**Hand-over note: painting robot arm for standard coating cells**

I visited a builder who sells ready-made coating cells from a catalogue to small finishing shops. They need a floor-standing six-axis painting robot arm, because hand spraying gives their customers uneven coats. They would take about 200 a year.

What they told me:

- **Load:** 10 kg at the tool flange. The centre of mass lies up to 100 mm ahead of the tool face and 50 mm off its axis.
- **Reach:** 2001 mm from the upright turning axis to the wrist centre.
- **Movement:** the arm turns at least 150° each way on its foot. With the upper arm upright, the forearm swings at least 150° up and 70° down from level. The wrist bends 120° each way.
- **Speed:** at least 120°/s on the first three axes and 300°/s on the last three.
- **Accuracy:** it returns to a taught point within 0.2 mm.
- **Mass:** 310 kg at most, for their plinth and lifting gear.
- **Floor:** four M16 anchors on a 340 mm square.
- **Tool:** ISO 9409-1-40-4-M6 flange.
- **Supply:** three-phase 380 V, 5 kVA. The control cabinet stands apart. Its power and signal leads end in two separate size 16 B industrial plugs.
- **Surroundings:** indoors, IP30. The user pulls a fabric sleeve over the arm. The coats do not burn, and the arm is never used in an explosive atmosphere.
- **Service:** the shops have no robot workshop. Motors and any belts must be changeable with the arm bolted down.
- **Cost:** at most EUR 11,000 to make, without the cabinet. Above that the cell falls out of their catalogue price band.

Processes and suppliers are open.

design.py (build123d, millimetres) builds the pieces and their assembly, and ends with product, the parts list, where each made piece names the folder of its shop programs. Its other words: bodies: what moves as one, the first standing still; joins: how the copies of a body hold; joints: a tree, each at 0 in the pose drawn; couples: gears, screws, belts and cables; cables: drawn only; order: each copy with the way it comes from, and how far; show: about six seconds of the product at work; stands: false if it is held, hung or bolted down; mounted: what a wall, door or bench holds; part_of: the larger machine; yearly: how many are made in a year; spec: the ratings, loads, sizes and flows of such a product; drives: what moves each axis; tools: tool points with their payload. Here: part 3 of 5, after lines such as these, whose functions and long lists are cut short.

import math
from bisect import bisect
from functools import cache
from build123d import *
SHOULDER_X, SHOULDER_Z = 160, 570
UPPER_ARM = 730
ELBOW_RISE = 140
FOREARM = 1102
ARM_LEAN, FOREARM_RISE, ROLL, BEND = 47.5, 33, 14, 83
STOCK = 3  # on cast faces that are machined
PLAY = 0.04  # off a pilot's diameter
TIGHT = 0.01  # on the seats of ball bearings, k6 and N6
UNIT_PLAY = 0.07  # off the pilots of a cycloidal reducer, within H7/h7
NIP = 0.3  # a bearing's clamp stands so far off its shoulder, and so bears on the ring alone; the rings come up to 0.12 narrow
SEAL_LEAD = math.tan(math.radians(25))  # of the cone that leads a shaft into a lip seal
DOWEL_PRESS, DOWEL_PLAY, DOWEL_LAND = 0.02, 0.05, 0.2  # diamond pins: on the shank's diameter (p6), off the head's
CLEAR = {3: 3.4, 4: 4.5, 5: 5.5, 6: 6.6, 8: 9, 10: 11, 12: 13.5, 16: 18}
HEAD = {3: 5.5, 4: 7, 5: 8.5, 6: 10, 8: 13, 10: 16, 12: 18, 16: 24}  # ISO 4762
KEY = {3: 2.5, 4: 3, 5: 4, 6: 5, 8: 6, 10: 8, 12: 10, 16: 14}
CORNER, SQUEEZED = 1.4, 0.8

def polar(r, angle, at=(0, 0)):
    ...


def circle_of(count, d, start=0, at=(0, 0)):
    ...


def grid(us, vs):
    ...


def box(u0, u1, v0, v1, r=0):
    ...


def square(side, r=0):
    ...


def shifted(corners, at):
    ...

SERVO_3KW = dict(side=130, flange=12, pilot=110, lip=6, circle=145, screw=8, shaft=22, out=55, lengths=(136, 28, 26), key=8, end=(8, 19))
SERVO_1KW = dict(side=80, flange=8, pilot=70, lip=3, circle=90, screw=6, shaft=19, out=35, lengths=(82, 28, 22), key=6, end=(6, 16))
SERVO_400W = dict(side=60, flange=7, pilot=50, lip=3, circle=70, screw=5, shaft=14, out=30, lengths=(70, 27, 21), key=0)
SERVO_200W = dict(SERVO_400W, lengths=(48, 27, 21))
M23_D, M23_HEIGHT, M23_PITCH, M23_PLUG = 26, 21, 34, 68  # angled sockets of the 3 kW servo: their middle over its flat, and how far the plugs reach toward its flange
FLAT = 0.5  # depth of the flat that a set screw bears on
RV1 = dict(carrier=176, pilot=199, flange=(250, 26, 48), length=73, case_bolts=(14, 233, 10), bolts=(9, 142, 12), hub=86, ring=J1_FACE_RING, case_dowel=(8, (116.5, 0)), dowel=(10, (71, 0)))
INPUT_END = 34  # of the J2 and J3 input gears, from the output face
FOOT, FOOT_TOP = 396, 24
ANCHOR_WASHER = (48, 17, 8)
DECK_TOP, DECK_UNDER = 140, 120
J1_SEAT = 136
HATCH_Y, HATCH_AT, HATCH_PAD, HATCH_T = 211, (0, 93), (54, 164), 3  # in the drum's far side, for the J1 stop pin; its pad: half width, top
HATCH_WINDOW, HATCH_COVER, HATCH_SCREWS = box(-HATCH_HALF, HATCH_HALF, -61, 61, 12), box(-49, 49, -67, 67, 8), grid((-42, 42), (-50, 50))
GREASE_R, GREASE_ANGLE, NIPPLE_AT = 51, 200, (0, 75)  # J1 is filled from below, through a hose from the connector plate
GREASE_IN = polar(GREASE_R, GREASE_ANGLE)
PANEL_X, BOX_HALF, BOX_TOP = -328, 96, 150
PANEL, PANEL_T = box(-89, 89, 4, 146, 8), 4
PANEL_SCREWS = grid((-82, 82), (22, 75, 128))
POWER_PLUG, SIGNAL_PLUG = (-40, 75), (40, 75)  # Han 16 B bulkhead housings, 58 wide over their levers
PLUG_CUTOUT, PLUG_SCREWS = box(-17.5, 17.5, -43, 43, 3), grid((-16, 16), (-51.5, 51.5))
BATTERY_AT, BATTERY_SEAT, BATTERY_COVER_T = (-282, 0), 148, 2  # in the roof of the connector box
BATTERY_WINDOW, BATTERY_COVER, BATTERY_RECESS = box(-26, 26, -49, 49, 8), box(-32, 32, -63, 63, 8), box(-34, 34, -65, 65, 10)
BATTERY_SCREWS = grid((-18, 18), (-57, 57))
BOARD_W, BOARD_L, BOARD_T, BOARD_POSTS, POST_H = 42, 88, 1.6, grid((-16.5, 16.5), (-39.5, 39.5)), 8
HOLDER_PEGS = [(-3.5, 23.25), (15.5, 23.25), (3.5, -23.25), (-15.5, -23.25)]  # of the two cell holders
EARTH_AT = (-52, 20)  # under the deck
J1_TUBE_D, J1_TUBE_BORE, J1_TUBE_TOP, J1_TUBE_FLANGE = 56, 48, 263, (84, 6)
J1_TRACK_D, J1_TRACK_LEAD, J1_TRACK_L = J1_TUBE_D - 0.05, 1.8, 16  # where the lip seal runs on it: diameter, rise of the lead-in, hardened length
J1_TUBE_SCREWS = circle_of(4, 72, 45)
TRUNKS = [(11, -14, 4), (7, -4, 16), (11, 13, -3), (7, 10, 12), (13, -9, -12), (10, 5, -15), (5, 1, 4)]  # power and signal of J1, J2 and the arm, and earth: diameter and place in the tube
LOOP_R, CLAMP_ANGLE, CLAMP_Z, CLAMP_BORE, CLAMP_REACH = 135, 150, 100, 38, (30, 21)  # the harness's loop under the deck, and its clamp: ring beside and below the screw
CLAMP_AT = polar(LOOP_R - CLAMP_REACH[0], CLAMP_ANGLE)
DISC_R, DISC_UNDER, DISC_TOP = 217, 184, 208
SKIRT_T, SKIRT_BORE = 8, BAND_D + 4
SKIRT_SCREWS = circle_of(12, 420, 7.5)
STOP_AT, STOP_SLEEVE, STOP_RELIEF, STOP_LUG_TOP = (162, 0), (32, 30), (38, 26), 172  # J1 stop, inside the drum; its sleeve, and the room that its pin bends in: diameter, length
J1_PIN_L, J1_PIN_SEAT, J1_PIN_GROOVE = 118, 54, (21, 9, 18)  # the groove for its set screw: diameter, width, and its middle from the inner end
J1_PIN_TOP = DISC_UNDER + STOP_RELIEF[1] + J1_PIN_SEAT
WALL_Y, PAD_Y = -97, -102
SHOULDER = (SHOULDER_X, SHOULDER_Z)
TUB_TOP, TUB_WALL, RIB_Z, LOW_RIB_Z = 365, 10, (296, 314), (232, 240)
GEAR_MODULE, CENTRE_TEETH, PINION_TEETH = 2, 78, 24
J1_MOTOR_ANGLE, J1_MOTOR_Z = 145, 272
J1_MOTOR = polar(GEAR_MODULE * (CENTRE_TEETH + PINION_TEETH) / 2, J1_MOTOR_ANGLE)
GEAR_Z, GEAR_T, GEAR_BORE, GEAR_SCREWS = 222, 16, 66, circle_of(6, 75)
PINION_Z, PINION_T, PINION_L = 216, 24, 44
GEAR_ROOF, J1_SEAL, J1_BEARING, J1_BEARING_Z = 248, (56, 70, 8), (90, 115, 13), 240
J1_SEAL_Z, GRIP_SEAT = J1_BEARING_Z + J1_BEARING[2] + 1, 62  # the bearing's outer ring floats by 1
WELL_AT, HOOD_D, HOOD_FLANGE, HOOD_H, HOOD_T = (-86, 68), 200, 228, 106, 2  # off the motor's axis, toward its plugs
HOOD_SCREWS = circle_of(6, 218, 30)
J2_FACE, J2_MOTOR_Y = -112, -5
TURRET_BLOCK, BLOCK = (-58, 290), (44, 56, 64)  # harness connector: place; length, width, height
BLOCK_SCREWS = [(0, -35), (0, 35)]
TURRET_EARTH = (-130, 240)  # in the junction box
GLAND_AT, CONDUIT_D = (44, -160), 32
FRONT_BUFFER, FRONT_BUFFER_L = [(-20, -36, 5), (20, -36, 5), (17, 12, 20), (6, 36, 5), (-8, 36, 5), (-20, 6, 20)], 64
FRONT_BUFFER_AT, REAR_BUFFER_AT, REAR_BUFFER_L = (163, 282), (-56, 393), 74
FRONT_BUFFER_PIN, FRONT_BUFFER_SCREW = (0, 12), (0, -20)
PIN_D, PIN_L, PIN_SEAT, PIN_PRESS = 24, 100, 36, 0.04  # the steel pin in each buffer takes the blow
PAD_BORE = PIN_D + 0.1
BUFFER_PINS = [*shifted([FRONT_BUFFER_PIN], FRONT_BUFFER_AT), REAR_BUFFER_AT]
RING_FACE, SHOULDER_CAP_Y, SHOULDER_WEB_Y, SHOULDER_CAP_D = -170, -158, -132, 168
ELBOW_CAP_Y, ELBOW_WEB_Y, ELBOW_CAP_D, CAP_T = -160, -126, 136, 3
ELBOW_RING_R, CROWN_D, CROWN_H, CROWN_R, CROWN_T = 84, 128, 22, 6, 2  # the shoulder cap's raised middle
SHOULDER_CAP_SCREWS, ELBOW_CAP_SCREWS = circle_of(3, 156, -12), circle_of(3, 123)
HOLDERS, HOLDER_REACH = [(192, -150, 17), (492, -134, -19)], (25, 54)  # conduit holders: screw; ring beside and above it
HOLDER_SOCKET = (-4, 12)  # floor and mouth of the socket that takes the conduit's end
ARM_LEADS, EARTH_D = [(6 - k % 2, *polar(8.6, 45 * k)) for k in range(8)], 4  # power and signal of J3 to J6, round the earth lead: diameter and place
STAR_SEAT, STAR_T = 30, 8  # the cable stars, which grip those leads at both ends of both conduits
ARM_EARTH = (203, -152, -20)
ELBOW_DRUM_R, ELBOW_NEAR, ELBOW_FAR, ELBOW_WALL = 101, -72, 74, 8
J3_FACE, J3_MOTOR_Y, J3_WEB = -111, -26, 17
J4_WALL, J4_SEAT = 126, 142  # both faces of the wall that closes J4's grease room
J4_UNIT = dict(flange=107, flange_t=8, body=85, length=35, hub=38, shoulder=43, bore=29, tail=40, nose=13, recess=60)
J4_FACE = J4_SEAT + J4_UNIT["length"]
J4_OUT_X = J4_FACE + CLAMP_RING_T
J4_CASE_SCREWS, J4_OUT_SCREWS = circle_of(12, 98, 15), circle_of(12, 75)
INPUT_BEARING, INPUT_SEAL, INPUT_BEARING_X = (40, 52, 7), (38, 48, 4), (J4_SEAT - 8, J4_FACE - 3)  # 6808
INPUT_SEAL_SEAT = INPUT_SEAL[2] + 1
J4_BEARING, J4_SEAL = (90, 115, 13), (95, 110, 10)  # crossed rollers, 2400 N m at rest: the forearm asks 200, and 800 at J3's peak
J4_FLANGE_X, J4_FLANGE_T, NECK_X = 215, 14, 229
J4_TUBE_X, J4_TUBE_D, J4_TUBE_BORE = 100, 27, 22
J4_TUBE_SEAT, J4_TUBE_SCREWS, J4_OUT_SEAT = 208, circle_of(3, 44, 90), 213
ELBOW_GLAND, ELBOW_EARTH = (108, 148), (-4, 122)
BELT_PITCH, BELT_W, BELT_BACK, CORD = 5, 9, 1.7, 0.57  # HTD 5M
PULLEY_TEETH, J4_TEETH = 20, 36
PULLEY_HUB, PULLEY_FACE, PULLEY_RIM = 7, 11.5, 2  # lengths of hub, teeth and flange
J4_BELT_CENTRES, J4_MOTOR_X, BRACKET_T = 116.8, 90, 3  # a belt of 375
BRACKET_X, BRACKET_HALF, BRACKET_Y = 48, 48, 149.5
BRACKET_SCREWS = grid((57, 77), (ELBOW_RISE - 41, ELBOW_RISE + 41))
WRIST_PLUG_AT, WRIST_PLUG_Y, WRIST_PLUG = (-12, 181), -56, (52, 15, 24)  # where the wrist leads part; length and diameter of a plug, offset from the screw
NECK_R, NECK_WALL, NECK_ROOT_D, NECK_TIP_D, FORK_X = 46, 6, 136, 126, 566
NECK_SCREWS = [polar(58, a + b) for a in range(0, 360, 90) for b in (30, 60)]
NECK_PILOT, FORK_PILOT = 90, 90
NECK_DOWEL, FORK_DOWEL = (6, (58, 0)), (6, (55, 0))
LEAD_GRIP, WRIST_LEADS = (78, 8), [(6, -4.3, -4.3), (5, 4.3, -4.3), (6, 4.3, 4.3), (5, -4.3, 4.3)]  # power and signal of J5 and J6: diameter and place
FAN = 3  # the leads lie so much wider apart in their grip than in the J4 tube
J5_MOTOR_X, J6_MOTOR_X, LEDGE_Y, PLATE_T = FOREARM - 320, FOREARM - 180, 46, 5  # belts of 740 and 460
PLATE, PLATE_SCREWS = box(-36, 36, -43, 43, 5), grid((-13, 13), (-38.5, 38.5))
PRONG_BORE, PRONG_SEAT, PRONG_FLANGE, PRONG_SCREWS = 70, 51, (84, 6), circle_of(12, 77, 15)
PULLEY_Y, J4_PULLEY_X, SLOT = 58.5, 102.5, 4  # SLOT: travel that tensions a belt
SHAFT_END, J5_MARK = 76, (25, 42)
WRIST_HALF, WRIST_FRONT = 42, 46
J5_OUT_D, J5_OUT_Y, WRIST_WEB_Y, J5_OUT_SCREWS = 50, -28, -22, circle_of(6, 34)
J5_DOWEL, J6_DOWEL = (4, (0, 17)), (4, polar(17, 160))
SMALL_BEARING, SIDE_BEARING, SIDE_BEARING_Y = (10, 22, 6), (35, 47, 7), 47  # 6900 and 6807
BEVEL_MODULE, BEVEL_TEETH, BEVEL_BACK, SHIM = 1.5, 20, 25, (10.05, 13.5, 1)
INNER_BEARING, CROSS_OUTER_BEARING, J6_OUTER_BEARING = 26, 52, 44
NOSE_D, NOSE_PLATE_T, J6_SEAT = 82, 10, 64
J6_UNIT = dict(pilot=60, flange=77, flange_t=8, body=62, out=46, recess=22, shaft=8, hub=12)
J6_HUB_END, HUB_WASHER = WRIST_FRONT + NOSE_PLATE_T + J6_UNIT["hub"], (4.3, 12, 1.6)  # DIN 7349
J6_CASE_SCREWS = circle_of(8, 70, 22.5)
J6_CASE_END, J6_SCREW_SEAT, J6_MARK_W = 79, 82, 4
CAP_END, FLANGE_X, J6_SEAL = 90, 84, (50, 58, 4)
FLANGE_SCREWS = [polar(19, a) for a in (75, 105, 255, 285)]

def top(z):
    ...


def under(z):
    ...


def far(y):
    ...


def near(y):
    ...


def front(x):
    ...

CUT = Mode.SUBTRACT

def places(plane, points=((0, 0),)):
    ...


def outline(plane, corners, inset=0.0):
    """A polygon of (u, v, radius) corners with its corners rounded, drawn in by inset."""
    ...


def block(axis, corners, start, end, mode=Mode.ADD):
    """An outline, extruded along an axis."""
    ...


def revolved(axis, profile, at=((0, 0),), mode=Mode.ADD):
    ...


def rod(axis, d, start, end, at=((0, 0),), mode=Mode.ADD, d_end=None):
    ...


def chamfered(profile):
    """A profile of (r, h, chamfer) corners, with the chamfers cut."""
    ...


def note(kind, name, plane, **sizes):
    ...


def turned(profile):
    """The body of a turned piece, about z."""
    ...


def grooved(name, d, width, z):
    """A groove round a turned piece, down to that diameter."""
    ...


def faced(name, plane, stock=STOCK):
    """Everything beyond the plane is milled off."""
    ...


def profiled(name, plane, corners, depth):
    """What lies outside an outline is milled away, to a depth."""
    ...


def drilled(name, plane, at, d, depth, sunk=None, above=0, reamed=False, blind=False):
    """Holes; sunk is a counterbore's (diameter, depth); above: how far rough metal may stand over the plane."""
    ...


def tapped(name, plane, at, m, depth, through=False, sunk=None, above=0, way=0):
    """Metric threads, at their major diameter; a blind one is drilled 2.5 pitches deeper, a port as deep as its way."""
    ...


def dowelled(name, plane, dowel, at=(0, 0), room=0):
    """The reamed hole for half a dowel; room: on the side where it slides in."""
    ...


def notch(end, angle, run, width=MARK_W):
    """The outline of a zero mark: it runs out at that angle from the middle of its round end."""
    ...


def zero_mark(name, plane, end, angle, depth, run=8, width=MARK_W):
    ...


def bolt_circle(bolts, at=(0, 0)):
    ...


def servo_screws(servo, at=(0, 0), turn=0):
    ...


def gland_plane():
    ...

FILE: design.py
def make_j4_flange():
    """From the J4 reducer through bearing and seal to the neck; its pilot holds the input shaft's second bearing and seal. z is the forearm's x."""
    x, journal, pilot, spigot = J4_OUT_X + NIP, (J4_BEARING[0] + TIGHT) / 2, J4_UNIT["recess"] / 2 - PLAY / 2, NECK_PILOT / 2 - PLAY / 2
    tip, seat, seal, room, tube = INPUT_BEARING_X[1], (INPUT_BEARING[1] + TIGHT) / 2, INPUT_SEAL[1] / 2, J4_UNIT["hub"] / 2 + 2, J4_TUBE_D / 2 + 0.05
    shoulder, floor = tip + INPUT_BEARING[2] + NIP, J4_FACE + J4_UNIT["nose"] + 1
    with BuildPart() as flange:
        turned([(tube, floor, 0.5), (room, floor), (room, shoulder + INPUT_SEAL_SEAT), (seal, shoulder + INPUT_SEAL_SEAT), (seal, shoulder, 0.5), (seat, shoulder), (seat, tip, 0.6),
                (pilot, tip, 1), (pilot, x), (journal, x, 1), (journal, J4_FLANGE_X), (NECK_ROOT_D / 2, J4_FLANGE_X, 1), (NECK_ROOT_D / 2, NECK_X, 0.8),
                (spigot, NECK_X), (spigot, NECK_X + 4, 0.6), (30, NECK_X + 4, 1), (30, J4_TUBE_SEAT), (tube, J4_TUBE_SEAT, 0.5)])
        drilled("reducer screw holes", top(NECK_X + 4), J4_OUT_SCREWS, CLEAR[4], NECK_X + 4 - x, sunk=(8, NECK_X + 4 - J4_OUT_SEAT))
        tapped("neck threads", top(NECK_X), NECK_SCREWS, 6, J4_FLANGE_T, through=True)
        tapped("tube threads", top(J4_TUBE_SEAT), J4_TUBE_SCREWS, 3, 8)
        dowelled("dowel hole", top(NECK_X), NECK_DOWEL)
        zero_mark("J4 zero mark", top(NECK_X), polar(NECK_ROOT_D / 2, 180), 180, J4_FLANGE_T + 0.5)
    return flange.part


def cable_tube(d, hole, length, flange, screws, m, lead=0):
    """lead: the rise of the cone that takes its end through a lip seal."""
    end = [(hole / 2, -length, 1), (d / 2 - lead, -length), (d / 2, lead / SEAL_LEAD - length)] if lead else [(hole / 2, -length, 0.6), (d / 2, -length, 0.6)]
    with BuildPart() as tube:
        turned([*end, (d / 2, 0), (flange[0] / 2, 0), (flange[0] / 2, flange[1], 0.5), (hole / 2, flange[1], 2)])
        drilled("screw holes", top(flange[1]), screws, CLEAR[m], flange[1])
    return tube.part


def make_j1_cable_tube():
    """Guards the harness in the J1 reducer."""
    return cable_tube(J1_TRACK_D, J1_TUBE_BORE, J1_TUBE_TOP - DECK_UNDER, J1_TUBE_FLANGE, J1_TUBE_SCREWS, 4, J1_TRACK_LEAD)


def make_j4_cable_tube():
    """Guards the wrist leads in the J4 reducer."""
    return cable_tube(J4_TUBE_D, J4_TUBE_BORE, J4_TUBE_SEAT - J4_TUBE_X, (54, 4), J4_TUBE_SCREWS, 3)


# ================================================================ gears and pulleys
def flank(module, teeth, backlash):
    """(radius, half the tooth's angle) from root to tip of a 20 degree involute."""
    pitch = module * teeth / 2
    base, root, tip = pitch * math.cos(math.radians(20)), pitch - 1.25 * module, pitch + module
    involute = lambda r: math.tan(a := math.acos(min(base / r, 1))) - a
    low = max(base, root)
    radii = [low + (tip - low) * (k / 4) ** 1.5 for k in range(5)]
    return [(r, (math.pi * module / 2 - backlash) / (2 * pitch) + involute(pitch) - involute(r)) for r in [root] * (root < base) + radii]


BACKLASH = 0.08


def spur_teeth(teeth, start, end):
    """Cuts the gaps of a spur gear; a tooth lies on +x."""
    side = [polar(r, math.degrees(a)) for r, a in flank(GEAR_MODULE, teeth, BACKLASH)]
    pitch, tip = 360 / teeth, GEAR_MODULE * (teeth / 2 + 1)
    side = [Vector(*p, start) for p in side]
    other = [Vector(p.X, -p.Y, start).rotate(Axis.Z, pitch) for p in side]
    beyond = Vector(*polar(tip + 3, pitch / 2), start)
    edges = [e for s in (side, other) for e in ([Edge.make_line(*s[:2])] * (len(s) > 5) + [Edge.make_spline(s[-5:])])]
    gap = Face(Wire([*edges, Edge.make_line(side[0], other[0]), Edge.make_line(side[-1], beyond), Edge.make_line(other[-1], beyond)]))
    extrude([gap.rotate(Axis.Z, pitch * k) for k in range(teeth)], end - start, dir=(0, 0, 1), mode=CUT)


GEAR_RECESS, GEAR_HUB = 6, (J1_BEARING_Z - GEAR_Z, J1_BEARING_Z + J1_BEARING[2] - GEAR_Z)


def make_centre_gear():
    """Runs between two bearings: the reducer's own, and the one on its hub."""
    r, journal, hole = GEAR_MODULE * (CENTRE_TEETH / 2 + 1), (J1_BEARING[0] + TIGHT) / 2, J1_TUBE_D / 2 + 2
    with BuildPart() as gear:
        turned([(GEAR_BORE / 2, 0, 0.6), (r, 0, 0.5), (r, GEAR_T, 0.5), (journal + 3, GEAR_T), (journal + 3, GEAR_HUB[0]), (journal, GEAR_HUB[0]), (journal, GEAR_HUB[1], 0.8),
                (hole, GEAR_HUB[1], 0.6), (hole, GEAR_RECESS), (GEAR_BORE / 2, GEAR_RECESS)])
        drilled("screw holes", top(GEAR_HUB[1]), GEAR_SCREWS, CLEAR[5], GEAR_HUB[1], sunk=(9.5, GEAR_HUB[1] - GEAR_T))
        spur_teeth(CENTRE_TEETH, 0, GEAR_T)
    return gear.part


PINION_HUB, PINION_SCREW_Z, KEYWAY_TO = 40, 35, 14.3  # DIN 6885 keyway, 8 wide on 22


def make_j1_pinion():
    r, shaft = GEAR_MODULE * (PINION_TEETH / 2 + 1), SERVO_3KW["shaft"] / 2
    with BuildPart() as pinion:
        turned([(shaft, 0, 0.5), (r, 0, 0.5), (r, PINION_T, 0.5), (PINION_HUB / 2, PINION_T), (PINION_HUB / 2, PINION_L, 0.8), (shaft, PINION_L, 0.5)])
        block("z", box(0, KEYWAY_TO, -SERVO_3KW["key"] / 2, SERVO_3KW["key"] / 2), 0, PINION_L, CUT)
        tapped("set screw thread", far(PINION_HUB / 2), [(0, PINION_SCREW_Z)], 6, PINION_HUB / 2 - shaft + 1, through=True)
        spur_teeth(PINION_TEETH, 0, PINION_T)
    return pinion.part


def pulley_r(teeth):
    return teeth * BELT_PITCH / (2 * math.pi) - CORD


GROOVE_DEPTH, GROOVE_R, GROOVE_FLARE, GROOVE_TIP = 2.16, 1.56, 7, 0.48  # HTD 5M: depth, root radius, angle of each flank, tip radius
PULLEY_L, MOTOR_HUB_D = PULLEY_HUB + PULLEY_FACE, 24
PULLEY_SCREW_Z, MOTOR_SCREW_Z = PULLEY_HUB / 2, PULLEY_RIM + PULLEY_FACE + PULLEY_HUB / 2


def groove_wall(r):
    """Half a groove that lies on +x: its root, both ends of its straight flank, and the end of its tip radius on the rim."""
    along, across = Vector(polar(1, GROOVE_FLARE)), Vector(polar(1, GROOVE_FLARE + 90))
    low = Vector(r - GROOVE_DEPTH + GROOVE_R, 0) + across * GROOVE_R
    start = low + across * GROOVE_TIP
    tip = start + along * (math.sqrt((r - GROOVE_TIP) ** 2 - start.dot(across) ** 2) - start.dot(along))
    return Vector(r - GROOVE_DEPTH, 0), low, tip - across * GROOVE_TIP, tip.normalized() * r


def pulley_teeth(teeth, z):
    r = round(pulley_r(teeth), 2)
    root, low, high, rim = groove_wall(r)
    note("grooves", "teeth", top(z), count=teeth, wall=(root, low, high, rim), height=PULLEY_FACE)
    half = [Edge.make_tangent_arc(root, (0, 1), low), Edge.make_line(low, high), Edge.make_tangent_arc(high, high - low, rim), Edge.make_line(rim, rim * 1.2), Edge.make_line(rim * 1.2, (1.2 * r, 0))]
    groove = Pos(0, 0, z) * Face(Wire([*half, *(e.mirror(Plane.XZ) for e in half)]))
    extrude([groove.rotate(Axis.Z, 360 * k / teeth) for k in range(teeth)], PULLEY_FACE, dir=(0, 0, 1), mode=CUT)


def driven_pulley(teeth, hole, boss=0):
    """Its hub is its flange, and takes the set screw beside the belt's track."""
    r = round(pulley_r(teeth), 2)
    back = [(hole / 2, -boss, 0.3), (SHIM[1] / 2, -boss), (SHIM[1] / 2, 0)] if boss else [(hole / 2, 0, 0.4)]
    with BuildPart() as wheel:
        turned([*back, (r + 2.5, 0, 0.4), (r + 2.5, PULLEY_HUB, 0.4), (r, PULLEY_HUB), (r, PULLEY_L), (hole / 2, PULLEY_L, 0.4)])
        pulley_teeth(teeth, PULLEY_HUB)
        tapped("set screw thread", front(r + 2.5), [(0, PULLEY_SCREW_Z)], 4, r + 3.5 - hole / 2, through=True)
    return wheel.part


def make_motor_pulley():
    """Its flange lies on the other side of the belt than its mate's; its hub looks toward the motor."""
    r, hole, hub, end = round(pulley_r(PULLEY_TEETH), 2), SERVO_200W["shaft"] / 2 + 0.01, MOTOR_HUB_D / 2, PULLEY_RIM + PULLEY_FACE
    with BuildPart() as wheel:
        turned([(hole, 0, 0.4), (r + 2.5, 0, 0.4), (r + 2.5, PULLEY_RIM, 0.4), (r, PULLEY_RIM), (r, end), (hub, end), (hub, end + PULLEY_HUB, 0.4), (hole, end + PULLEY_HUB, 0.4)])
        pulley_teeth(PULLEY_TEETH, PULLEY_RIM)
        tapped("set screw thread", front(hub), [(0, MOTOR_SCREW_Z)], 4, hub - hole + 1, through=True)
    return wheel.part


def make_wrist_pulley():
    return driven_pulley(PULLEY_TEETH, SMALL_BEARING[0] + 0.03, PULLEY_Y - CROSS_OUTER_BEARING - SMALL_BEARING[2])


def make_j4_pulley():
    return driven_pulley(J4_TEETH, J4_UNIT["hub"] + 0.02)


# ================================================================ sheet and small pieces
def slot(at, width, along_u=SLOT, along_v=0):
    return shifted(box(-(width + along_u) / 2, (width + along_u) / 2, -(width + along_v) / 2, (width + along_v) / 2, width / 2), at)


def plate(t, shape, holes=(), windows=()):
    """A flat piece: shape is corners or a diameter, holes are (diameter, points)."""
    with BuildSketch() as flat:
        add(outline(top(0), shape)) if isinstance(shape, list) else Circle(shape / 2)
        for d, points in holes:
            with Locations(*points):
                Circle(d / 2, mode=CUT)
        for window in windows:
            add(outline(top(0), window), mode=CUT)
    note("flat", "blank", top(0), face=flat.sketch.face(), t=t)
    extrude(flat.sketch, t)


def make_connector_plate():
    """x is the base's y, y its z."""
    plugs = [POWER_PLUG, SIGNAL_PLUG]
    with BuildPart() as panel:
        plate(PANEL_T, PANEL, [(CLEAR[5], PANEL_SCREWS)], [shifted(PLUG_CUTOUT, p) for p in plugs])
        tapped("threads", top(PANEL_T), [q for p in plugs for q in shifted(PLUG_SCREWS, p)], 4, PANEL_T, through=True)
        tapped("threads", top(PANEL_T), [NIPPLE_AT], 8, PANEL_T, through=True)
    return panel.part


def make_hatch_cover():
    with BuildPart() as cover:
        plate(HATCH_T, HATCH_COVER, [(CLEAR[5], HATCH_SCREWS)])
    return cover.part


def make_battery_cover():
    with BuildPart() as cover:
        plate(BATTERY_COVER_T, BATTERY_COVER, [(CLEAR[4], BATTERY_SCREWS)])
        drilled("standoff holes", top(BATTERY_COVER_T), BOARD_POSTS, 4.2, BATTERY_COVER_T, reamed=True)
    return cover.part


def make_battery_board():
    """Keeps the encoders' turn counters alive."""
    with BuildPart() as board:
        plate(BOARD_T, box(-BOARD_W / 2, BOARD_W / 2, -BOARD_L / 2, BOARD_L / 2), [(3.2, BOARD_POSTS), (2.64, HOLDER_PEGS)])
    return board.part


def make_skirt_ring():
    """Shields the gap between turret and base."""
    with BuildPart() as ring:
        plate(SKIRT_T, 2 * DISC_R, [(SKIRT_BORE, [(0, 0)])], [notch((DISC_R - 1, 0), 0, 8)])
        drilled("screw holes", top(SKIRT_T), SKIRT_SCREWS, 8.5, SKIRT_T)
    return ring.part


BRIM_R = 2


def spun_cup(d, height, crown, t, brim, screws, m):
    """Its diameter, height and crown radius are those inside."""
    r = d / 2
    with BuildPart() as cup:
        revolved("z", [(0, height), (r, height, crown), (r, 0, BRIM_R + t), (brim / 2, 0), (brim / 2, t), (r + t, t, BRIM_R), (r + t, height + t, crown + t), (0, height + t)])
        drilled("screw holes", top(t), screws, CLEAR[m], t)
    return cup.part


def make_shoulder_cap():
    return spun_cup(CROWN_D, CROWN_H, CROWN_R, CROWN_T, SHOULDER_CAP_D, SHOULDER_CAP_SCREWS, 4)


def make_elbow_cap():
    with BuildPart() as cap:
        plate(CAP_T, ELBOW_CAP_D, [(CLEAR[4], ELBOW_CAP_SCREWS)])
    return cap.part


def cable_grip(seat, cables):
    """A rubber disc that its seat squeezes shut on the cables; each goes in sideways through a slit, with its plug on."""
    slits = [[(*polar(r, math.degrees(math.atan2(y, x)), polar(side, math.degrees(math.atan2(y, x)) + 90, (x, y))), 0) for r, side in ((0, -0.3), (seat, -0.3), (seat, 0.3), (0, 0.3))]
             for _, x, y in cables]
    with BuildPart() as grip:
        plate(LEAD_GRIP[1], seat + 1.8, [(d - 0.5, [(x, y)]) for d, x, y in cables], slits)
    return grip.part


def make_lead_grip():
    """Holds the wrist leads where they enter the fork, so that they twist along the neck."""
    return cable_grip(LEAD_GRIP[0], [(d, FAN * y, FAN * z) for d, y, z in WRIST_LEADS])

def make_harness_grip():
    """Holds the cables in the turret, over the J1 tube, so that neither twist nor pull reaches a plug."""
    return cable_grip(GRIP_SEAT, TRUNKS)


HOOD_CROWN_R = 12


def make_j1_motor_hood():
    """A spun cup over the J1 motor."""
    return spun_cup(HOOD_D, HOOD_H, HOOD_CROWN_R, HOOD_T, HOOD_FLANGE, HOOD_SCREWS, 5)


def make_motor_plate():
    """Slides to tension a wrist belt."""
    with BuildPart() as part:
        plate(PLATE_T, PLATE, [(SERVO_200W["pilot"] + 0.3, [(0, 0)])], [slot(p, CLEAR[4]) for p in PLATE_SCREWS])
        tapped("motor threads", top(PLATE_T), servo_screws(SERVO_200W), 5, PLATE_T, through=True)
    return part.part


BRACKET_BEND = 3


def bracket_slots():
    """In the upright leg, as (y, z)."""
    motor = (J4_BELT_CENTRES, ELBOW_RISE)
    return [slot(motor, SERVO_400W["pilot"] + 0.4), *(slot(p, CLEAR[5]) for p in servo_screws(SERVO_400W, motor))]


def make_j4_motor_bracket():
    """In the elbow's frame."""
    t, x, y = BRACKET_T, J4_MOTOR_X, ELBOW_FAR
    with BuildPart() as bracket:
        block("z", [(BRACKET_X, y, 0), (x + t, y, BRACKET_BEND + t), (x + t, BRACKET_Y, 0), (x, BRACKET_Y, 0), (x, y + t, BRACKET_BEND), (BRACKET_X, y + t, 0)], ELBOW_RISE - BRACKET_HALF, ELBOW_RISE + BRACKET_HALF)
        rod("y", CLEAR[5], y, y + t, BRACKET_SCREWS, CUT)
        for corners in bracket_slots():
            block("x", corners, x, x + t, CUT)
    return bracket.part


def make_anchor_washer():
    d, hole, t = ANCHOR_WASHER
    with BuildPart() as washer:
        turned([(hole / 2, 0, 0.3), (d / 2, 0, 0.5), (d / 2, t, 2), (hole / 2, t, 0.3)])
    return washer.part


def make_stop_pin():
    """One in each of J2's buffers. The drive's peak torque bends it with 560 MPa at most, of 750. At full speed and reach it yields, with 1700 N m:
    J2's 280 J end after 2 degrees. It is then drawn by its thread and changed."""
    r = (PIN_D + PIN_PRESS) / 2
    with BuildPart() as pin:
        turned([(0, 0), (r, 0, 1), (r, PIN_L, 0.5), (0, PIN_L)])
        tapped("puller thread", top(PIN_L), [(0, 0)], 10, 16)
    return pin.part


def make_j1_stop_pin():
    """It yields as J2's do, and J1's 420 J end after 4 degrees; it then bears on its seat with 250 MPa, of 320. It slides in, and a set screw in its groove keeps it there.
    With J1 at +90 degrees it stands behind the base's hatch: there it is looked at, and drawn down by its thread and changed, on the bolted robot."""
    r = (PIN_D - PLAY) / 2
    with BuildPart() as pin:
        turned([(0, 0), (r, 0, 1), (r, J1_PIN_L, 0.5), (0, J1_PIN_L)])
        grooved("set screw groove", *J1_PIN_GROOVE)
        tapped("puller thread", top(J1_PIN_L), [(0, 0)], 10, 16)
    return pin.part


def make_stop_sleeve():
    """Bonded to the J1 pin, where it meets the lug in the base."""
    d, length = STOP_SLEEVE
    with BuildPart() as sleeve:
        turned([(PAD_BORE / 2, 0, 0.5), (d / 2, 0, 0.5), (d / 2, length, 0.5), (PAD_BORE / 2, length, 0.5)])
    return sleeve.part


BUFFER_GRIP, BUFFER_STOCK = 30, 10


def buffer(corners, length, pin, screws=()):
    """A pad that is bonded to its pin."""
    with BuildPart() as part:
        block("z", square(90), -BUFFER_STOCK, length + 1)
        faced("end", top(length), 1)
        profiled("outline", top(length), corners, length + 0.5)
        drilled("pin hole", top(length), [pin], PAD_BORE, length)
        if screws:
            drilled("screw hole", top(length), screws, CLEAR[8], length, sunk=(15, length - BUFFER_GRIP))
        faced("foot", under(0), BUFFER_STOCK)
    return part.part


def make_front_buffer():
    return buffer(FRONT_BUFFER, FRONT_BUFFER_L, FRONT_BUFFER_PIN, [FRONT_BUFFER_SCREW])


def make_rear_buffer():
    return buffer(square(34, 4), REAR_BUFFER_L, (0, 0))


# ================================================================ bought parts
@cache
def make_screw(standard, m, length):
    r = m / 2
    with BuildPart() as screw:
        if standard == "ISO4762":
            revolved("z", chamfered([(0, -length), (r, -length, 0.12 * min(m, 5)), (r, 0), (HEAD[m] / 2, 0), (HEAD[m] / 2, m, 0.1 * m), (0, m)]))
            key, floor = KEY[m], 0.45 * m
        elif standard == "ISO7380":
            revolved("z", chamfered([(0, -length), (r, -length, 0.12 * m), (r, 0), (0.95 * m, 0), (0.95 * m, 0.1 * m), (0.72 * m, 0.38 * m), (0.39 * m, 0.55 * m), (0, 0.55 * m)]))
            key, floor = 0.6 * m, 0.2 * m
        else:
            revolved("z", chamfered([(0, -length), (r, -length, 0.12 * min(m, 5)), (r, 0), (0, 0)]))
            key, floor = 0.5 * m, -0.4 * length
        block("z", [(*p, 0) for p in circle_of(6, key * 1.155)], floor, 2 * m, CUT)
    return screw.part


def make_anchor_bolt():
    """M16 x 60 socket head; the 28 that go into the floor are left off"""
    with BuildPart() as bolt:
        add(make_screw("ISO4762", 16, FOOT_TOP + ANCHOR_WASHER[2]))
    return bolt.part


def make_nut():
    with BuildPart() as nut:  # ISO 4032 M5
        block("z", [(*p, 0) for p in circle_of(6, 8 * 1.155)], 0, 4.7)
        rod("z", 5, 0, 4.7, mode=CUT)
    return nut.part


def make_tube(hole, d, length):
    with BuildPart() as tube:
        revolved("z", [(hole / 2, 0), (d / 2, 0), (d / 2, length), (hole / 2, length)])
    return tube.part


def make_dowel(d):
    """Diamond locating pin with a p6 shank. Its head is relieved along x, so it sets only the turn and leaves the centring to the pilot."""
    shank, head, flank = (d + DOWEL_PRESS) / 2, (d - DOWEL_PLAY) / 2, math.tan(math.radians(30))
    waist = DOWEL_LAND * d / 2 + head * flank
    with BuildPart() as dowel:
        revolved("z", chamfered([(0, 0), (shank, 0, 0.3), (shank, d), (head, d), (head, 2 * d, 0.5), (0, 2 * d)]))
        for k in (-1, 1):
            block("z", [(k * waist, 0, 0), (0, waist / flank, 0), (k * d, d, 0), (k * d, -d, 0), (0, -waist / flank, 0)], d, 2 * d, CUT)
    return dowel.part


def make_bearing_ring(sizes, outer):
    """The balls or rollers are drawn as a rib on the inner ring"""
    hole, d, w = sizes
    split, gap = hole / 2 + 0.16 * (d - hole), 0.03 * outer
    rib = [(split + 0.2 * outer, 0), (split + 0.2 * outer, w / 3 - gap), (split + w / 6 + gap, w / 3 - gap)]
    rib += [(r, w - z) for r, z in reversed(rib)]
    edge = d / 2 if outer else hole / 2
    with BuildPart() as race:
        revolved("z", chamfered([(edge, 0, 0.3), *rib, (edge, w, 0.3)]))
    return race.part


def make_lip_seal(sizes):
    """DIN 3760: its rubber jacket is 0.2 over the bore; the lip is drawn as it lies on its shaft."""
    r0, r1, w = sizes[0] / 2, sizes[1] / 2 + 0.1, sizes[2]
    wall = (r1 - r0) / 3.5
    with BuildPart() as seal:
        revolved("z", chamfered([(r1 - wall, 0), (r1, 0, 0.3), (r1, w), (r0 + wall, w), (r0, 0.4 * w), (r0, 0.2 * w), (r0 + wall, 0.2 * w), (r0 + 1.6 * wall, w - wall), (r1 - wall, w - wall)]))
    return seal.part


O_CORD, O_GROOVE = 2.5, (2, 3.4)


def o_ring_z(unit):
    return unit["flange"][2] + 9


def case_ring(unit):
    return unit["pilot"] - 2 * O_GROOVE[0], O_CORD


def make_o_ring(hole, cord):
    with BuildPart() as seal:
        Torus((hole + cord) / 2, cord / 2)
    return seal.part


def servo_body(servo):
    """Across a servo: a square whose corners make room for the screws."""
    h = servo["side"] / 2
    notch = servo["circle"] / 2 * math.sqrt(0.5) - HEAD[servo["screw"]] / 2 - 1
    quarter = [(h, notch, 1), (notch, notch, HEAD[servo["screw"]] / 2 + 1), (notch, h, 1)]
    return [(*polar(math.hypot(u, v), math.degrees(math.atan2(v, u)) + 90 * k), r) for k in range(4) for u, v, r in quarter]


def socket(servo, encoder):
    """Middle of the power or encoder socket, on the servo's +x side."""
    motor, brake, tail = servo["lengths"]
    if servo is SERVO_3KW:
        return servo["side"] / 2 + M23_HEIGHT, M23_PITCH / (-2 if encoder else 2), -motor - (brake + tail / 2 if encoder else -M23_D / 2 - 1)
    return servo["side"] / 2 + 6, servo["side"] * (-0.15 if encoder else 0.15), -(motor + brake + tail / 2 if encoder else 0.7 * motor)


def socket_block(servo, encoder):
    x, y, z = socket(servo, encoder)
    if servo is SERVO_3KW:  # drawn with its plug on
        r = M23_D / 2
        block("x", shifted(square(M23_D - 2, 3), (y, z)), x - M23_HEIGHT - 15, x)
        revolved("z", [(0, z - r), (r, z - r, 3), (r, z + M23_PLUG - 14), (r - 4, z + M23_PLUG), (0, z + M23_PLUG)], [(x, y)])
    else:
        block("x", box(y - 8, y + 8, z - 9, z + 9, 2), x - 16, x + 6)


def make_stator(servo):
    """Housing, winding and front bearing; the shaft points to +z."""
    length, r = servo["lengths"][0], servo["shaft"] / 2
    with BuildPart() as stator:
        block("z", square(servo["side"], servo["side"] * 0.19 if servo["key"] == 8 else 5), -servo["flange"], 0)
        block("z", servo_body(servo), -length, -servo["flange"])
        socket_block(servo, False)
        revolved("z", chamfered([(0, 0), (servo["pilot"] / 2 - 0.01, 0), (servo["pilot"] / 2 - 0.01, servo["lip"], 0.5), (0, servo["lip"])]))
        rod("z", CLEAR[servo["screw"]], -servo["flange"], 0, servo_screws(servo), CUT)
        revolved("z", [(0, -length), (r + 0.05, -length), (r + 0.05, 8 - length), (0.25 * servo["side"] + 0.5, 8 - length), (0.25 * servo["side"] + 0.5, -12),
                       (r + 3.05, -12), (r + 3.05, 10), (0, 10)], mode=CUT)
    return stator.part


def make_rotor(servo):
    """Shaft with its key or flat, magnets, brake disc and encoder disc."""
    (motor, brake, tail), r, out, side = servo["lengths"], servo["shaft"] / 2, servo["out"], servo["side"]
    shoulder = out - 43 if servo["key"] == 8 else servo["lip"] + 1
    disc, dial = -motor - brake / 2, -motor - brake - tail / 2
    with BuildPart() as rotor:
        revolved("z", chamfered([(0, dial - 1), (0.2 * side, dial - 1), (0.2 * side, dial + 1), (4, dial + 1), (4, disc - 2), (0.28 * side, disc - 2), (0.28 * side, disc + 2), (r, disc + 2), (r, 8.1 - motor),
                                 (0.25 * side, 8.1 - motor), (0.25 * side, -12.1), (r + 3, -12.1), (r + 3, shoulder), (r, shoulder), (r, out, 0.5), (0, out)]))
        if servo["key"]:
            block("x", box(-servo["key"] / 2 + 0.01, servo["key"] / 2 - 0.01, shoulder + 4, out - 3, servo["key"] / 2 - 0.1), r - 2, r + servo["key"] * 0.375)
            rod("z", servo["end"][0], out - servo["end"][1], out, mode=CUT)
        else:
            block("z", box(r - FLAT, r + 1, -r, r), out - 20, out, CUT)
    return rotor.part


def make_brake(servo):
    motor, brake, _ = servo["lengths"]
    disc, r = -motor - brake / 2, servo["shaft"] / 2 + 0.5
    with BuildPart() as part:
        block("z", servo_body(servo), -motor - brake, -motor)
        revolved("z", [(0, -motor - brake), (r, -motor - brake), (r, disc - 2.3), (0.28 * servo["side"] + 1, disc - 2.3), (0.28 * servo["side"] + 1, disc + 2.3), (r, disc + 2.3), (r, -motor), (0, -motor)], mode=CUT)
    return part.part


def make_encoder(servo):
    motor, brake, tail = servo["lengths"]
    r, end = servo["side"] / 2 - 6, -motor - brake
    with BuildPart() as part:
        revolved("z", [(0, end - tail), (r, end - tail, 3), (r, end), (0, end)])
        socket_block(servo, True)
        rod("z", 0.4 * servo["side"] + 3, end - tail / 2 - 3, end, mode=CUT)
    return part.part


def make_cycloidal_case(unit):
    """Pin ring and outer races of the main bearings; z runs from the output face to the motor."""
    (d, start, end), r, inner, length = unit["flange"], (unit["pilot"] - UNIT_PLAY) / 2, unit["carrier"] / 2 + 0.05, unit["length"] - 3
    groove, (deep, wide) = o_ring_z(unit), O_GROOVE
    count, circle, m = unit["case_bolts"]
    with BuildPart() as case:
        revolved("z", chamfered([(inner, 10), (r, 10, 1), (r, start), (d / 2, start, 0.5), (d / 2, end, 0.5), (r, end), (r, groove - wide / 2), (r - deep, groove - wide / 2), (r - deep, groove + wide / 2),
                                 (r, groove + wide / 2), (r, min(length, end + 19), 1), (inner, min(length, end + 19)), (inner, end), (inner - 6, end), (inner - 6, start), (inner, start)]))
        rod("z", CLEAR[m], start, end, bolt_circle(unit["case_bolts"]), CUT)
        rod("z", unit["case_dowel"][0], start, end, [unit["case_dowel"][1]], CUT)
    return case.part


def make_cycloidal_carrier(unit):
    """Output carrier with its cranks and discs; its face has the way for the grease, and round it a groove for an O-ring."""
    (_, start, end), r, hub, length = unit["flange"], (unit["carrier"] - UNIT_PLAY) / 2, unit["hub"] / 2, unit["length"]
    (hole, cord), wide = unit["ring"], CORNER * unit["ring"][1]
    groove = [((hole + cord + k * wide) / 2, z) for k, z in ((-1, 0), (-1, SQUEEZED * cord), (1, SQUEEZED * cord), (1, 0))]
    if unit is RV1:  # its input has a ball bearing here, drawn as a collar in a groove
        tube, way = J1_TUBE_D / 2 + 2, GREASE_R + 4.5
        inside = [(hub + 0.05, length), (hub + 0.05, 58.1), (hub + 4.1, 58.1), (hub + 4.1, 49.9), (hub + 0.05, 49.9), (hub + 0.05, 13.9), (tube, 13.9), (tube, 3), (way, 3), (way, 0)]
    else:
        inside = [(hub + 0.5, length, 1), (hub + 0.5, INPUT_END - 2), (10, INPUT_END - 2), (10, 0)]
    with BuildPart() as carrier:
        revolved("z", chamfered([*groove, (r, 0, 0.8), (r, start - 0.05), (r - 6, start - 0.05), (r - 6, end + 0.05), (r, end + 0.05), (r, length, 1), *inside]))
        rod("z", unit["bolts"][2], 0, 22, bolt_circle(unit["bolts"]), CUT)
        rod("z", unit["dowel"][0], 0, unit["dowel"][0] + (unit is RV1), [unit["dowel"][1]], CUT)
        if unit is RV1:
            rod("z", 7, 0, length, circle_of(3, 2 * GREASE_R + 1, GREASE_ANGLE), CUT)
    return carrier.part


def make_cycloidal_input(unit, servo=None, face=0):
    """Input gear of a reducer: keyed on a motor whose flange is at z = face and drawn against its shaft's shoulder by a bolt, or hollow, with a spigot for the centre gear."""
    r = unit["hub"] / 2
    with BuildPart() as part:
        if servo:
            end, hole, bolt = face - (servo["out"] - 43 if servo["key"] == 8 else servo["lip"] + 1), servo["shaft"] / 2 + 0.01, CLEAR[servo["end"][0]] / 2
            revolved("z", chamfered([(bolt, INPUT_END), (r, INPUT_END, 1), (r, end, 0.5), (hole, end, 0.5), (hole, face - servo["out"] - 2), (bolt, face - servo["out"] - 2)]))
            block("z", box(0, hole + servo["key"] * 0.41, -servo["key"] / 2, servo["key"] / 2), face - servo["out"], end, CUT)
        else:
            seat, hole = GEAR_Z - J1_SEAT, J1_TUBE_D / 2 + 2
            revolved("z", chamfered([(hole, 14), (r, 14), (r, 50), (r + 4, 50), (r + 4, 58), (r, 58), (r, seat), (GEAR_BORE / 2 - 0.01, seat), (GEAR_BORE / 2 - 0.01, seat + 5, 0.5), (hole, seat + 5)]))
            rod("z", 5, seat - 12, seat, GEAR_SCREWS, CUT)
    return part.part


def make_j4_reducer(part):
    """Hollow strain-wave gear; it has no bearings of its own, and its flexspline takes up the tolerance in length. z is the forearm's x."""
    u, x, out, (first, second), wide = J4_UNIT, J4_SEAT, J4_FACE, INPUT_BEARING_X, INPUT_BEARING[2]
    hub, shoulder, body, hole, journal = u["hub"] / 2, u["shoulder"] / 2, u["body"] / 2, u["bore"] / 2, (INPUT_BEARING[0] + TIGHT) / 2
    tail, nose, way, cone = x - u["tail"], out + u["nose"], shoulder + 1.5, 1.2
    with BuildPart() as unit:
        if part == "case":
            revolved("z", chamfered([(way, x), (u["flange"] / 2 - 0.01, x, 0.5), (u["flange"] / 2 - 0.01, x + u["flange_t"], 0.5), (body + 2.5, x + u["flange_t"]),
                                     (body + 2.5, x + 21, 0.5), (body + 0.3, x + 21), (body + 0.3, x + 8), (hub + 9, x + 8), (hub + 9, x + 3), (way, x + 3)]))
            rod("z", CLEAR[4], x, x + u["flange_t"], J4_CASE_SCREWS, CUT)
        elif part == "output":
            revolved("z", chamfered([(hub + 9, x + 8.5), (body, x + 8.5), (body, out, 0.5),
                                     (u["recess"] / 2, out), (u["recess"] / 2, out - 4), (way, out - 4), (way, x + 23), (hub + 9, x + 23)]))
            rod("z", 4, out - 11, out, J4_OUT_SCREWS, CUT)
        else:
            revolved("z", chamfered([(hole, tail), (hub - cone, tail), (hub, tail + cone / SEAL_LEAD), (hub, first), (journal, first, 0.3), (journal, first + wide), (shoulder, first + wide),
                                     (shoulder, x + 3.5), (hub + 8.5, x + 3.5), (hub + 8.5, x + 22.5), (shoulder, x + 22.5), (shoulder, second), (journal, second), (journal, second + wide, 0.3),
                                     (hub, second + wide), (hub, nose - cone / SEAL_LEAD), (hub - cone, nose), (hole, nose)]))
            block("z", box(hub - FLAT, hub + 1, -8, 8), tail, tail + PULLEY_HUB + 1, CUT)
    return unit.part


def make_j5_reducer(part):
    """Flat strain-wave unit with a crossed-roller bearing, oil seals and an input shaft; z runs outward along J5."""
    r, end, out, shaft = PRONG_BORE / 2 - 0.01, PRONG_SEAT + PRONG_FLANGE[1], J5_OUT_D / 2 - 0.01, SMALL_BEARING[0] / 2
    with BuildPart() as unit:
        if part == "case":
            revolved("z", chamfered([(out + 0.05, 36), (r, 36, 0.5), (r, PRONG_SEAT), (PRONG_FLANGE[0] / 2, PRONG_SEAT, 0.4), (PRONG_FLANGE[0] / 2, end, 0.4), (7.05, end), (7.05, 50), (out + 3, 50), (out + 3, 40), (out + 0.05, 40)]))
            rod("z", CLEAR[3], PRONG_SEAT, end, PRONG_SCREWS, CUT)
        elif part == "output":
            revolved("z", chamfered([(0, -J5_OUT_Y), (out, -J5_OUT_Y, 0.5), (out, 40.05), (out + 2.95, 40.05), (out + 2.95, 49.95), (20.5, 49.95), (20.5, 40), (0, 40)]))
            rod("z", 5, -J5_OUT_Y, 11.5 - J5_OUT_Y, J5_OUT_SCREWS, CUT)
            rod("z", J5_DOWEL[0], -J5_OUT_Y, J5_DOWEL[0] + 1 - J5_OUT_Y, [J5_DOWEL[1]], CUT)
        else:
            revolved("z", chamfered([(0, 40.1), (20, 40.1), (20, 49.9), (7, 49.9), (7, end + 1), (shaft, end + 1), (shaft, SHAFT_END, 0.5), (0, SHAFT_END)]))
            block("z", box(shaft - FLAT, shaft + 1, -5, 5), PULLEY_Y, SHAFT_END, CUT)
    return unit.part


def make_j6_reducer(part):
    """Flat strain-wave unit with a crossed-roller bearing; it goes over its wave generator, which is fitted first. z is the wrist's x."""
    u, start = J6_UNIT, WRIST_FRONT + NOSE_PLATE_T
    out, seat = u["out"] / 2, J6_SEAT + u["flange_t"]
    with BuildPart() as unit:
        if part == "case":
            revolved("z", chamfered([(19.5, start, 0.5), (u["pilot"] / 2 - 0.01, start, 0.5), (u["pilot"] / 2 - 0.01, J6_SEAT), (u["flange"] / 2, J6_SEAT, 0.4), (u["flange"] / 2, seat, 0.4), (u["body"] / 2, seat),
                                     (u["body"] / 2, J6_CASE_END, 0.4), (out + 0.05, J6_CASE_END), (out + 0.05, 76), (out + 2.5, 76), (out + 2.5, 68), (19.5, 68)]))
            rod("z", CLEAR[3], J6_SEAT, seat, J6_CASE_SCREWS, CUT)
        elif part == "output":
            revolved("z", chamfered([(10.05, 68.05), (out + 2.45, 68.05), (out + 2.45, 75.95), (out, 75.95), (out, FLANGE_X, 0.4), (u["recess"] / 2, FLANGE_X, 0.4), (u["recess"] / 2, FLANGE_X - 4), (0, FLANGE_X - 4), (0, 75), (10.05, 75)]))
            rod("z", 4, FLANGE_X - 9, FLANGE_X, FLANGE_SCREWS, CUT)
            rod("z", J6_DOWEL[0], FLANGE_X - J6_DOWEL[0] - 1, FLANGE_X, [J6_DOWEL[1]], CUT)
        else:
            revolved("z", chamfered([(u["shaft"] / 2, start, 0.3), (10, start), (10, 60.1), (19, 60.1), (19, 67.5), (9, 67.5), (9, J6_HUB_END), (u["shaft"] / 2, J6_HUB_END)]))
            block("z", box(u["shaft"] / 2 - FLAT + 0.02, 6, -4, 4), start + 4.5, J6_HUB_END)
    return unit.part


BEVEL_HUB, BEVEL_SCREW_Z = 20, BEVEL_BACK - 4


def make_mitre_gear():
    """Module 1.5, 20 teeth, with its apex at the origin; a gap lies on +x."""
    m, r, s = BEVEL_MODULE, BEVEL_MODULE * BEVEL_TEETH / 2, math.sqrt(0.5)
    cone, hole = r / s, SMALL_BEARING[0] / 2 + 0.01
    small, virtual = 1 - 6 / cone, BEVEL_TEETH / s
    tip, root = (r + m * s, r - m * s), (r - 1.25 * m * s, r + 1.25 * m * s)
    side = [(rho * math.sin(math.pi / virtual - a), rho * math.cos(math.pi / virtual - a) - cone) for rho, a in flank(m, virtual, 0.1)]
    side.append((side[-1][0] + 0.3, side[-1][1] + 0.6))
    gap = [Vector(r + w * s, u, r - w * s) for u, w in side + [(-u, w) for u, w in reversed(side)]]
    cutter = Solid.make_loft([Wire.make_polygon([p * k for p in gap]) for k in (0.6, 1.1)], True)
    with BuildPart() as gear:
        revolved("z", [(hole, root[1] * small), (root[0] * small, root[1] * small), (tip[0] * small, tip[1] * small), tip, (r - 2, r + 2), (BEVEL_HUB / 2, r + 2), (BEVEL_HUB / 2, BEVEL_BACK), (hole, BEVEL_BACK)])
        add([cutter.rotate(Axis.Z, 360 * k / BEVEL_TEETH) for k in range(BEVEL_TEETH)], mode=CUT)
        rod("x", 4, 0, BEVEL_HUB, [(0, BEVEL_SCREW_Z)], CUT)
    return gear.part


def make_belt(centres, teeth):
    """HTD 5M, from a motor pulley at the origin to one of that many teeth on +x; only its back is drawn, without the teeth"""
    def loop(grow):
        a, b = pulley_r(PULLEY_TEETH) + grow, pulley_r(teeth) + grow
        angle = 90 + math.degrees(math.asin((b - a) / centres))
        p, q, m, n = polar(a, angle), polar(b, angle, (centres, 0)), polar(a, -angle), polar(b, -angle, (centres, 0))
        return Wire([Edge.make_three_point_arc(m, (-a, 0), p), Edge.make_line(p, q), Edge.make_three_point_arc(q, (centres + b, 0), n), Edge.make_line(n, m)])
    with BuildPart() as belt:
        extrude(Face(loop(BELT_BACK), [loop(0.03)]), BELT_W, dir=(0, 0, 1))
    return belt.part


def make_eye_bolt():
    with BuildPart() as eye:
        revolved("z", chamfered([(0, -13), (4, -13, 0.6), (4, 0), (10, 0), (10, 3), (6, 8), (0, 8)]))
        with Locations((0, 0, 20)):
            Torus(15, 3.5, rotation=(90, 0, 0))
    return eye.part


GLAND_L, GLAND_BORE, GLAND_FLOOR = 32, 26, 10


def conduit_socket(mouth, floor):
    """The inside of a fitting, from its mouth down. The rib that locks in a corrugation of the conduit is left off"""
    return [(CONDUIT_D / 2, mouth), (CONDUIT_D / 2, floor), (STAR_SEAT / 2, floor), (STAR_SEAT / 2, floor - STAR_T), (GLAND_BORE / 2, floor - STAR_T)]


def make_gland():
    """Straight conduit gland, M32 x 1.5, with the seat for a cable star under the conduit's end. It is closed round the leads in two halves, which are drawn as one"""
    with BuildPart() as gland:
        revolved("z", [(GLAND_BORE / 2, -7), (16, -7), (16, 0), (23, 0), (23, 9, 1), (20.5, 10), (20.5, 13), (23.5, 14, 1), (23.5, 26, 4), (19, GLAND_L), *conduit_socket(GLAND_L, GLAND_FLOOR)])
    return gland.part


def make_cable_star():
    """A slit rubber insert with a hole for each lead, 0.5 under its size."""
    holes = [(d, (u, v), math.degrees(math.atan2(v, u))) for d, u, v in ARM_LEADS] + [(EARTH_D, (0, 0), 180 / len(ARM_LEADS))]
    with BuildPart() as star:
        rod("z", STAR_SEAT + 0.8, 0, STAR_T)
        for d, place, angle in holes:
            rod("z", d - 0.5, 0, STAR_T, [place], CUT)
            block("z", [(*polar(v, angle + 90, polar(u, angle, place)), 0) for u, v, _ in box(0, STAR_SEAT, -0.1, 0.1)], 0, STAR_T, CUT)
    return star.part


def make_harness_clamp():
    """The cables run along y."""
    beside, high = CLAMP_REACH
    with BuildPart() as clamp:
        block("z", box(-9, beside, -10, 10, 2), 0, 3)
        rod("y", 2 * high - 0.4, -9, 9, [(beside, high)])
        rod("y", CLAMP_BORE, -10, 10, [(beside, high)], CUT)
        rod("z", CLEAR[6], 0, 3, mode=CUT)
    return clamp.part


GREASE_ELBOW, NIPPLE_TAIL = (20, 14), 16  # the elbow's outlet, beside and above its seat


def make_grease_elbow():
    beside, high = GREASE_ELBOW
    with BuildPart() as elbow:
        revolved("z", [(0, -8), (4, -8), (4, 0), (6, 0), (6, high + 6, 2), (0, high + 6)])
        rod("x", 10, 0, beside, [(0, high)])
        rod("z", 4.5, -8, high + 2, mode=CUT)
        rod("x", 4, 0, beside, [(0, high)], CUT)
    return elbow.part


def make_grease_nipple():
    """DIN 71412 A, with a tail for the hose."""
    with BuildPart() as nipple:
        revolved("z", [(1, -NIPPLE_TAIL), (3, -NIPPLE_TAIL), (3, -6), (4, -6), (4, 0), (5, 0), (5, 4), (2.4, 7), (2.4, 10), (3.25, 11.5), (2, 15), (1, 15)])
        block("z", [(*p, 0) for p in circle_of(6, 11 * 1.155)], 0, 4)
        rod("z", 2, 0, 4, mode=CUT)
    return nipple.part


def make_conduit_holder():
    """An end fitting on a foot: it holds the conduit, and behind that a cable star."""
    (beside, high), (floor, mouth), r = HOLDER_REACH, HOLDER_SOCKET, CONDUIT_D / 2 + 3
    end = floor - STAR_T - 2
    with BuildPart() as holder:
        block("x", [(-8, 0, 0), (beside - 9, 0, 0), (beside + 6, high - 18, 0), (beside - 8, high - 18, 0), (9, 5, 0), (-8, 5, 0)], -8, 8)
        revolved("x", [(GLAND_BORE / 2, end), (r, end, 1), (r, mouth, 1), *conduit_socket(mouth, floor)], [(beside, high)])
        rod("z", CLEAR[6], 0, 6, mode=CUT)
    return holder.part


def make_panel_connector():
    """Han 16 B bulkhead housing with its insert and two locking levers."""
    with BuildPart() as plug:
        for end in (-1, 1):
            block("z", box(-27, 27, end * 22, end * 66, 3), 9, 19)
            block("z", box(-24, 24, end * 20, end * 60), 9, 19, CUT)
            rod("x", 8, -29, 29, [(end * 28, 14)])
        block("z", box(-21.5, 21.5, -56.5, 56.5, 4), 0, 4)
        block("z", box(-20, 20, -46, 46, 5), 4, 29)
        block("z", box(-17, 17, -42, 42, 3), -18, 0)
        block("z", box(-17, 17, -42, 42, 3), 16, 29, CUT)
        rod("z", 2.5, 16, 26, grid((-9, 0, 9), range(-35, 36, 10)))
        rod("z", CLEAR[4], 0, 4, PLUG_SCREWS, CUT)
    return plug.part


def make_harness_connector():
    length, width, height = BLOCK
    with BuildPart() as plug:
        block("z", box(-length / 2, length / 2, -width / 2, width / 2, 3), 0, height)
        block("z", box(-9, 9, -42, 42, 4), 0, 4)
        rod("z", CLEAR[5], 0, 4, BLOCK_SCREWS, CUT)
    return plug.part


def make_wrist_connector():
    """Four keyed in-line plugs and sockets in a clip, on a foot for one screw; the leads run along x."""
    length, d, offset = WRIST_PLUG
    with BuildPart() as plug:
        block("z", box(-8, 8, -8, offset + 4, 3), 0, 3)
        block("x", box(offset - d - 2, offset + d + 2, 3, 2 * d + 7, 5), -8, 8)
        rod("x", d, -length / 2, length / 2, [wrist_plug(k) for k in range(len(WRIST_LEADS))])
        rod("z", CLEAR[5], 0, 3, mode=CUT)
    return plug.part


def wrist_plug(k):
    """Where the k-th lead lies in the clip."""
    (_, y, z), (_, d, offset) = WRIST_LEADS[k], WRIST_PLUG
    return offset - math.copysign(d / 2 + 0.5, z), d + 5 - math.copysign(d / 2 + 0.5, y)


def make_earth_lug():
    """Toothed ring terminal for M5; its barrel looks along +x."""
    with BuildPart() as lug:
        block("z", box(-5, 14, -5, 5, 4.9), 0, 1)
        rod("x", 5, 8, 16, [(0, 2.6)])
        rod("z", 5.3, 0, 1, mode=CUT)
    return lug.part


# ================================================================ where everything stands
X, Y, Z = Vector(1, 0, 0), Vector(0, 1, 0), Vector(0, 0, 1)
FLOOR = Location()
ARM = Pos(SHOULDER_X, 0, SHOULDER_Z) * Rot(0, -90 - ARM_LEAN, 0)
ELBOW = Pos((ARM * Pos(UPPER_ARM, 0, 0)).position) * Rot(0, -FOREARM_RISE, 0)
J4 = ELBOW * Pos(0, 0, ELBOW_RISE)
FORE = J4 * Rot(ROLL, 0, 0)
WRIST = FORE * Pos(FOREARM, 0, 0) * Rot(0, BEND, 0)


def at(frame, plane, point=(0, 0)):
    return frame * places(plane, [point])[0]


def on(frame, plane, points):
    return [frame * p for p in places(plane, points)]


def facing(frame, origin, x, z):
    return frame * Plane(origin, x, z).location


def spot(frame, *point):
    return (frame * Pos(*point)).position


def way(frame, *direction):
    return (spot(frame, *direction) - frame.position).normalized()


PANEL_AT = facing(FLOOR, (PANEL_X - PANEL_T, 0, 0), Y, X)
BATTERY = at(FLOOR, under(BATTERY_SEAT + BATTERY_COVER_T), BATTERY_AT)
BOARD = BATTERY * Pos(0, 0, POST_H)
J1_UNIT, J2_UNIT, J3_UNIT = at(FLOOR, top(J1_SEAT)), at(FLOOR, far(J2_FACE), SHOULDER), at(ELBOW, far(J3_FACE))
J1_INPUT = J1_UNIT * Rot(0, 0, J1_MOTOR_ANGLE + 180 / CENTRE_TEETH)
CENTRE_GEAR = J1_INPUT * Pos(0, 0, GEAR_Z - J1_SEAT)
PINION = Pos(*J1_MOTOR, PINION_Z) * Rot(0, 0, J1_MOTOR_ANGLE - 90)
HOOD = Pos(*WELL_AT, TUB_TOP)
MOTOR = {1: facing(FLOOR, (*J1_MOTOR, J1_MOTOR_Z), way(PINION, X), -Z), 2: facing(FLOOR, (SHOULDER_X, J2_MOTOR_Y, SHOULDER_Z), -Z, -Y),
         3: facing(ELBOW, (0, J3_MOTOR_Y, 0), Z, -Y), 4: facing(J4, (J4_MOTOR_X, J4_BELT_CENTRES, 0), Z, X),
         5: facing(FORE, (J5_MOTOR_X, -LEDGE_Y, 0), -X, -Y), 6: facing(FORE, (J6_MOTOR_X, LEDGE_Y, 0), -X, Y)}
SERVO = {1: SERVO_3KW, 2: SERVO_3KW, 3: SERVO_1KW, 4: SERVO_400W, 5: SERVO_200W, 6: SERVO_200W}
MOTOR_PULLEY = {k: MOTOR[k] * Pos(0, 0, SERVO[k]["out"] + 1.5) * Rot(180, 0, 0) for k in (4, 5, 6)}
J4_IN, J4_OUT = at(J4, front(0)), at(FORE, front(0))
J4_PULLEY = J4_IN * Pos(0, 0, J4_PULLEY_X)
J5_CASE, J5_OUT = at(FORE, near(0), (FOREARM, 0)), at(WRIST, near(0))
SLEEVE, CROSS, J6_AXIS = at(FORE, far(0), (FOREARM, 0)), at(WRIST, far(0)), at(WRIST, front(0))
J6_IN = J6_AXIS * Rot(0, 0, 180 / BEVEL_TEETH)
WRIST_PULLEYS = [J5_CASE * Pos(0, 0, PULLEY_Y), CROSS * Pos(0, 0, PULLEY_Y)]
BELT_Y, J4_BELT_X = (start + PULLEY_HUB + 0.5 for start in (PULLEY_Y, J4_PULLEY_X))
GLAND, UPPER_GLAND = gland_plane().location, at(ELBOW, near(ELBOW_NEAR - STOCK), ELBOW_GLAND)
HOLDER = [at(ARM, near(y), (x, z)) * Rot(0, 0, 180 * (z > 0)) for x, y, z in HOLDERS]
WRIST_CONNECTOR = at(ELBOW, far(WRIST_PLUG_Y), WRIST_PLUG_AT)
EARTH = {"base": at(FLOOR, under(DECK_UNDER), EARTH_AT) * Rot(0, 0, -130), "turret": at(FLOOR, near(PAD_Y), TURRET_EARTH),
         "upper arm": at(ARM, near(ARM_EARTH[1]), ARM_EARTH[::2]), "elbow": at(ELBOW, far(WRIST_PLUG_Y), ELBOW_EARTH)}
CLAMP, GREASE_INLET = (at(FLOOR, under(z), p) * Rot(0, 0, -a) for z, p, a in ((CLAMP_Z, CLAMP_AT, CLAMP_ANGLE), (DECK_UNDER, GREASE_IN, GREASE_ANGLE)))
NIPPLE, GRIP_Z = at(PANEL_AT, under(0), NIPPLE_AT), J1_MOTOR_Z - LEAD_GRIP[1]
J1_PIN, STOP_PINS = at(FLOOR, under(J1_PIN_TOP), STOP_AT), on(FLOOR, near(WALL_Y + PIN_SEAT), BUFFER_PINS)
HATCH = at(FLOOR, far(HATCH_Y), HATCH_AT)
INPUT_BEARINGS = [J4_IN * Pos(0, 0, x) for x in INPUT_BEARING_X]
INPUT_SEALS = [at(J4_IN, under(INPUT_BEARING_X[0] - 1)), at(J4_OUT, top(INPUT_BEARING_X[1] + INPUT_BEARING[2] + NIP + 1))]
PLUGS = [PANEL_AT * Pos(*p) * Rot(0, 180, 0) for p in (POWER_PLUG, SIGNAL_PLUG)]
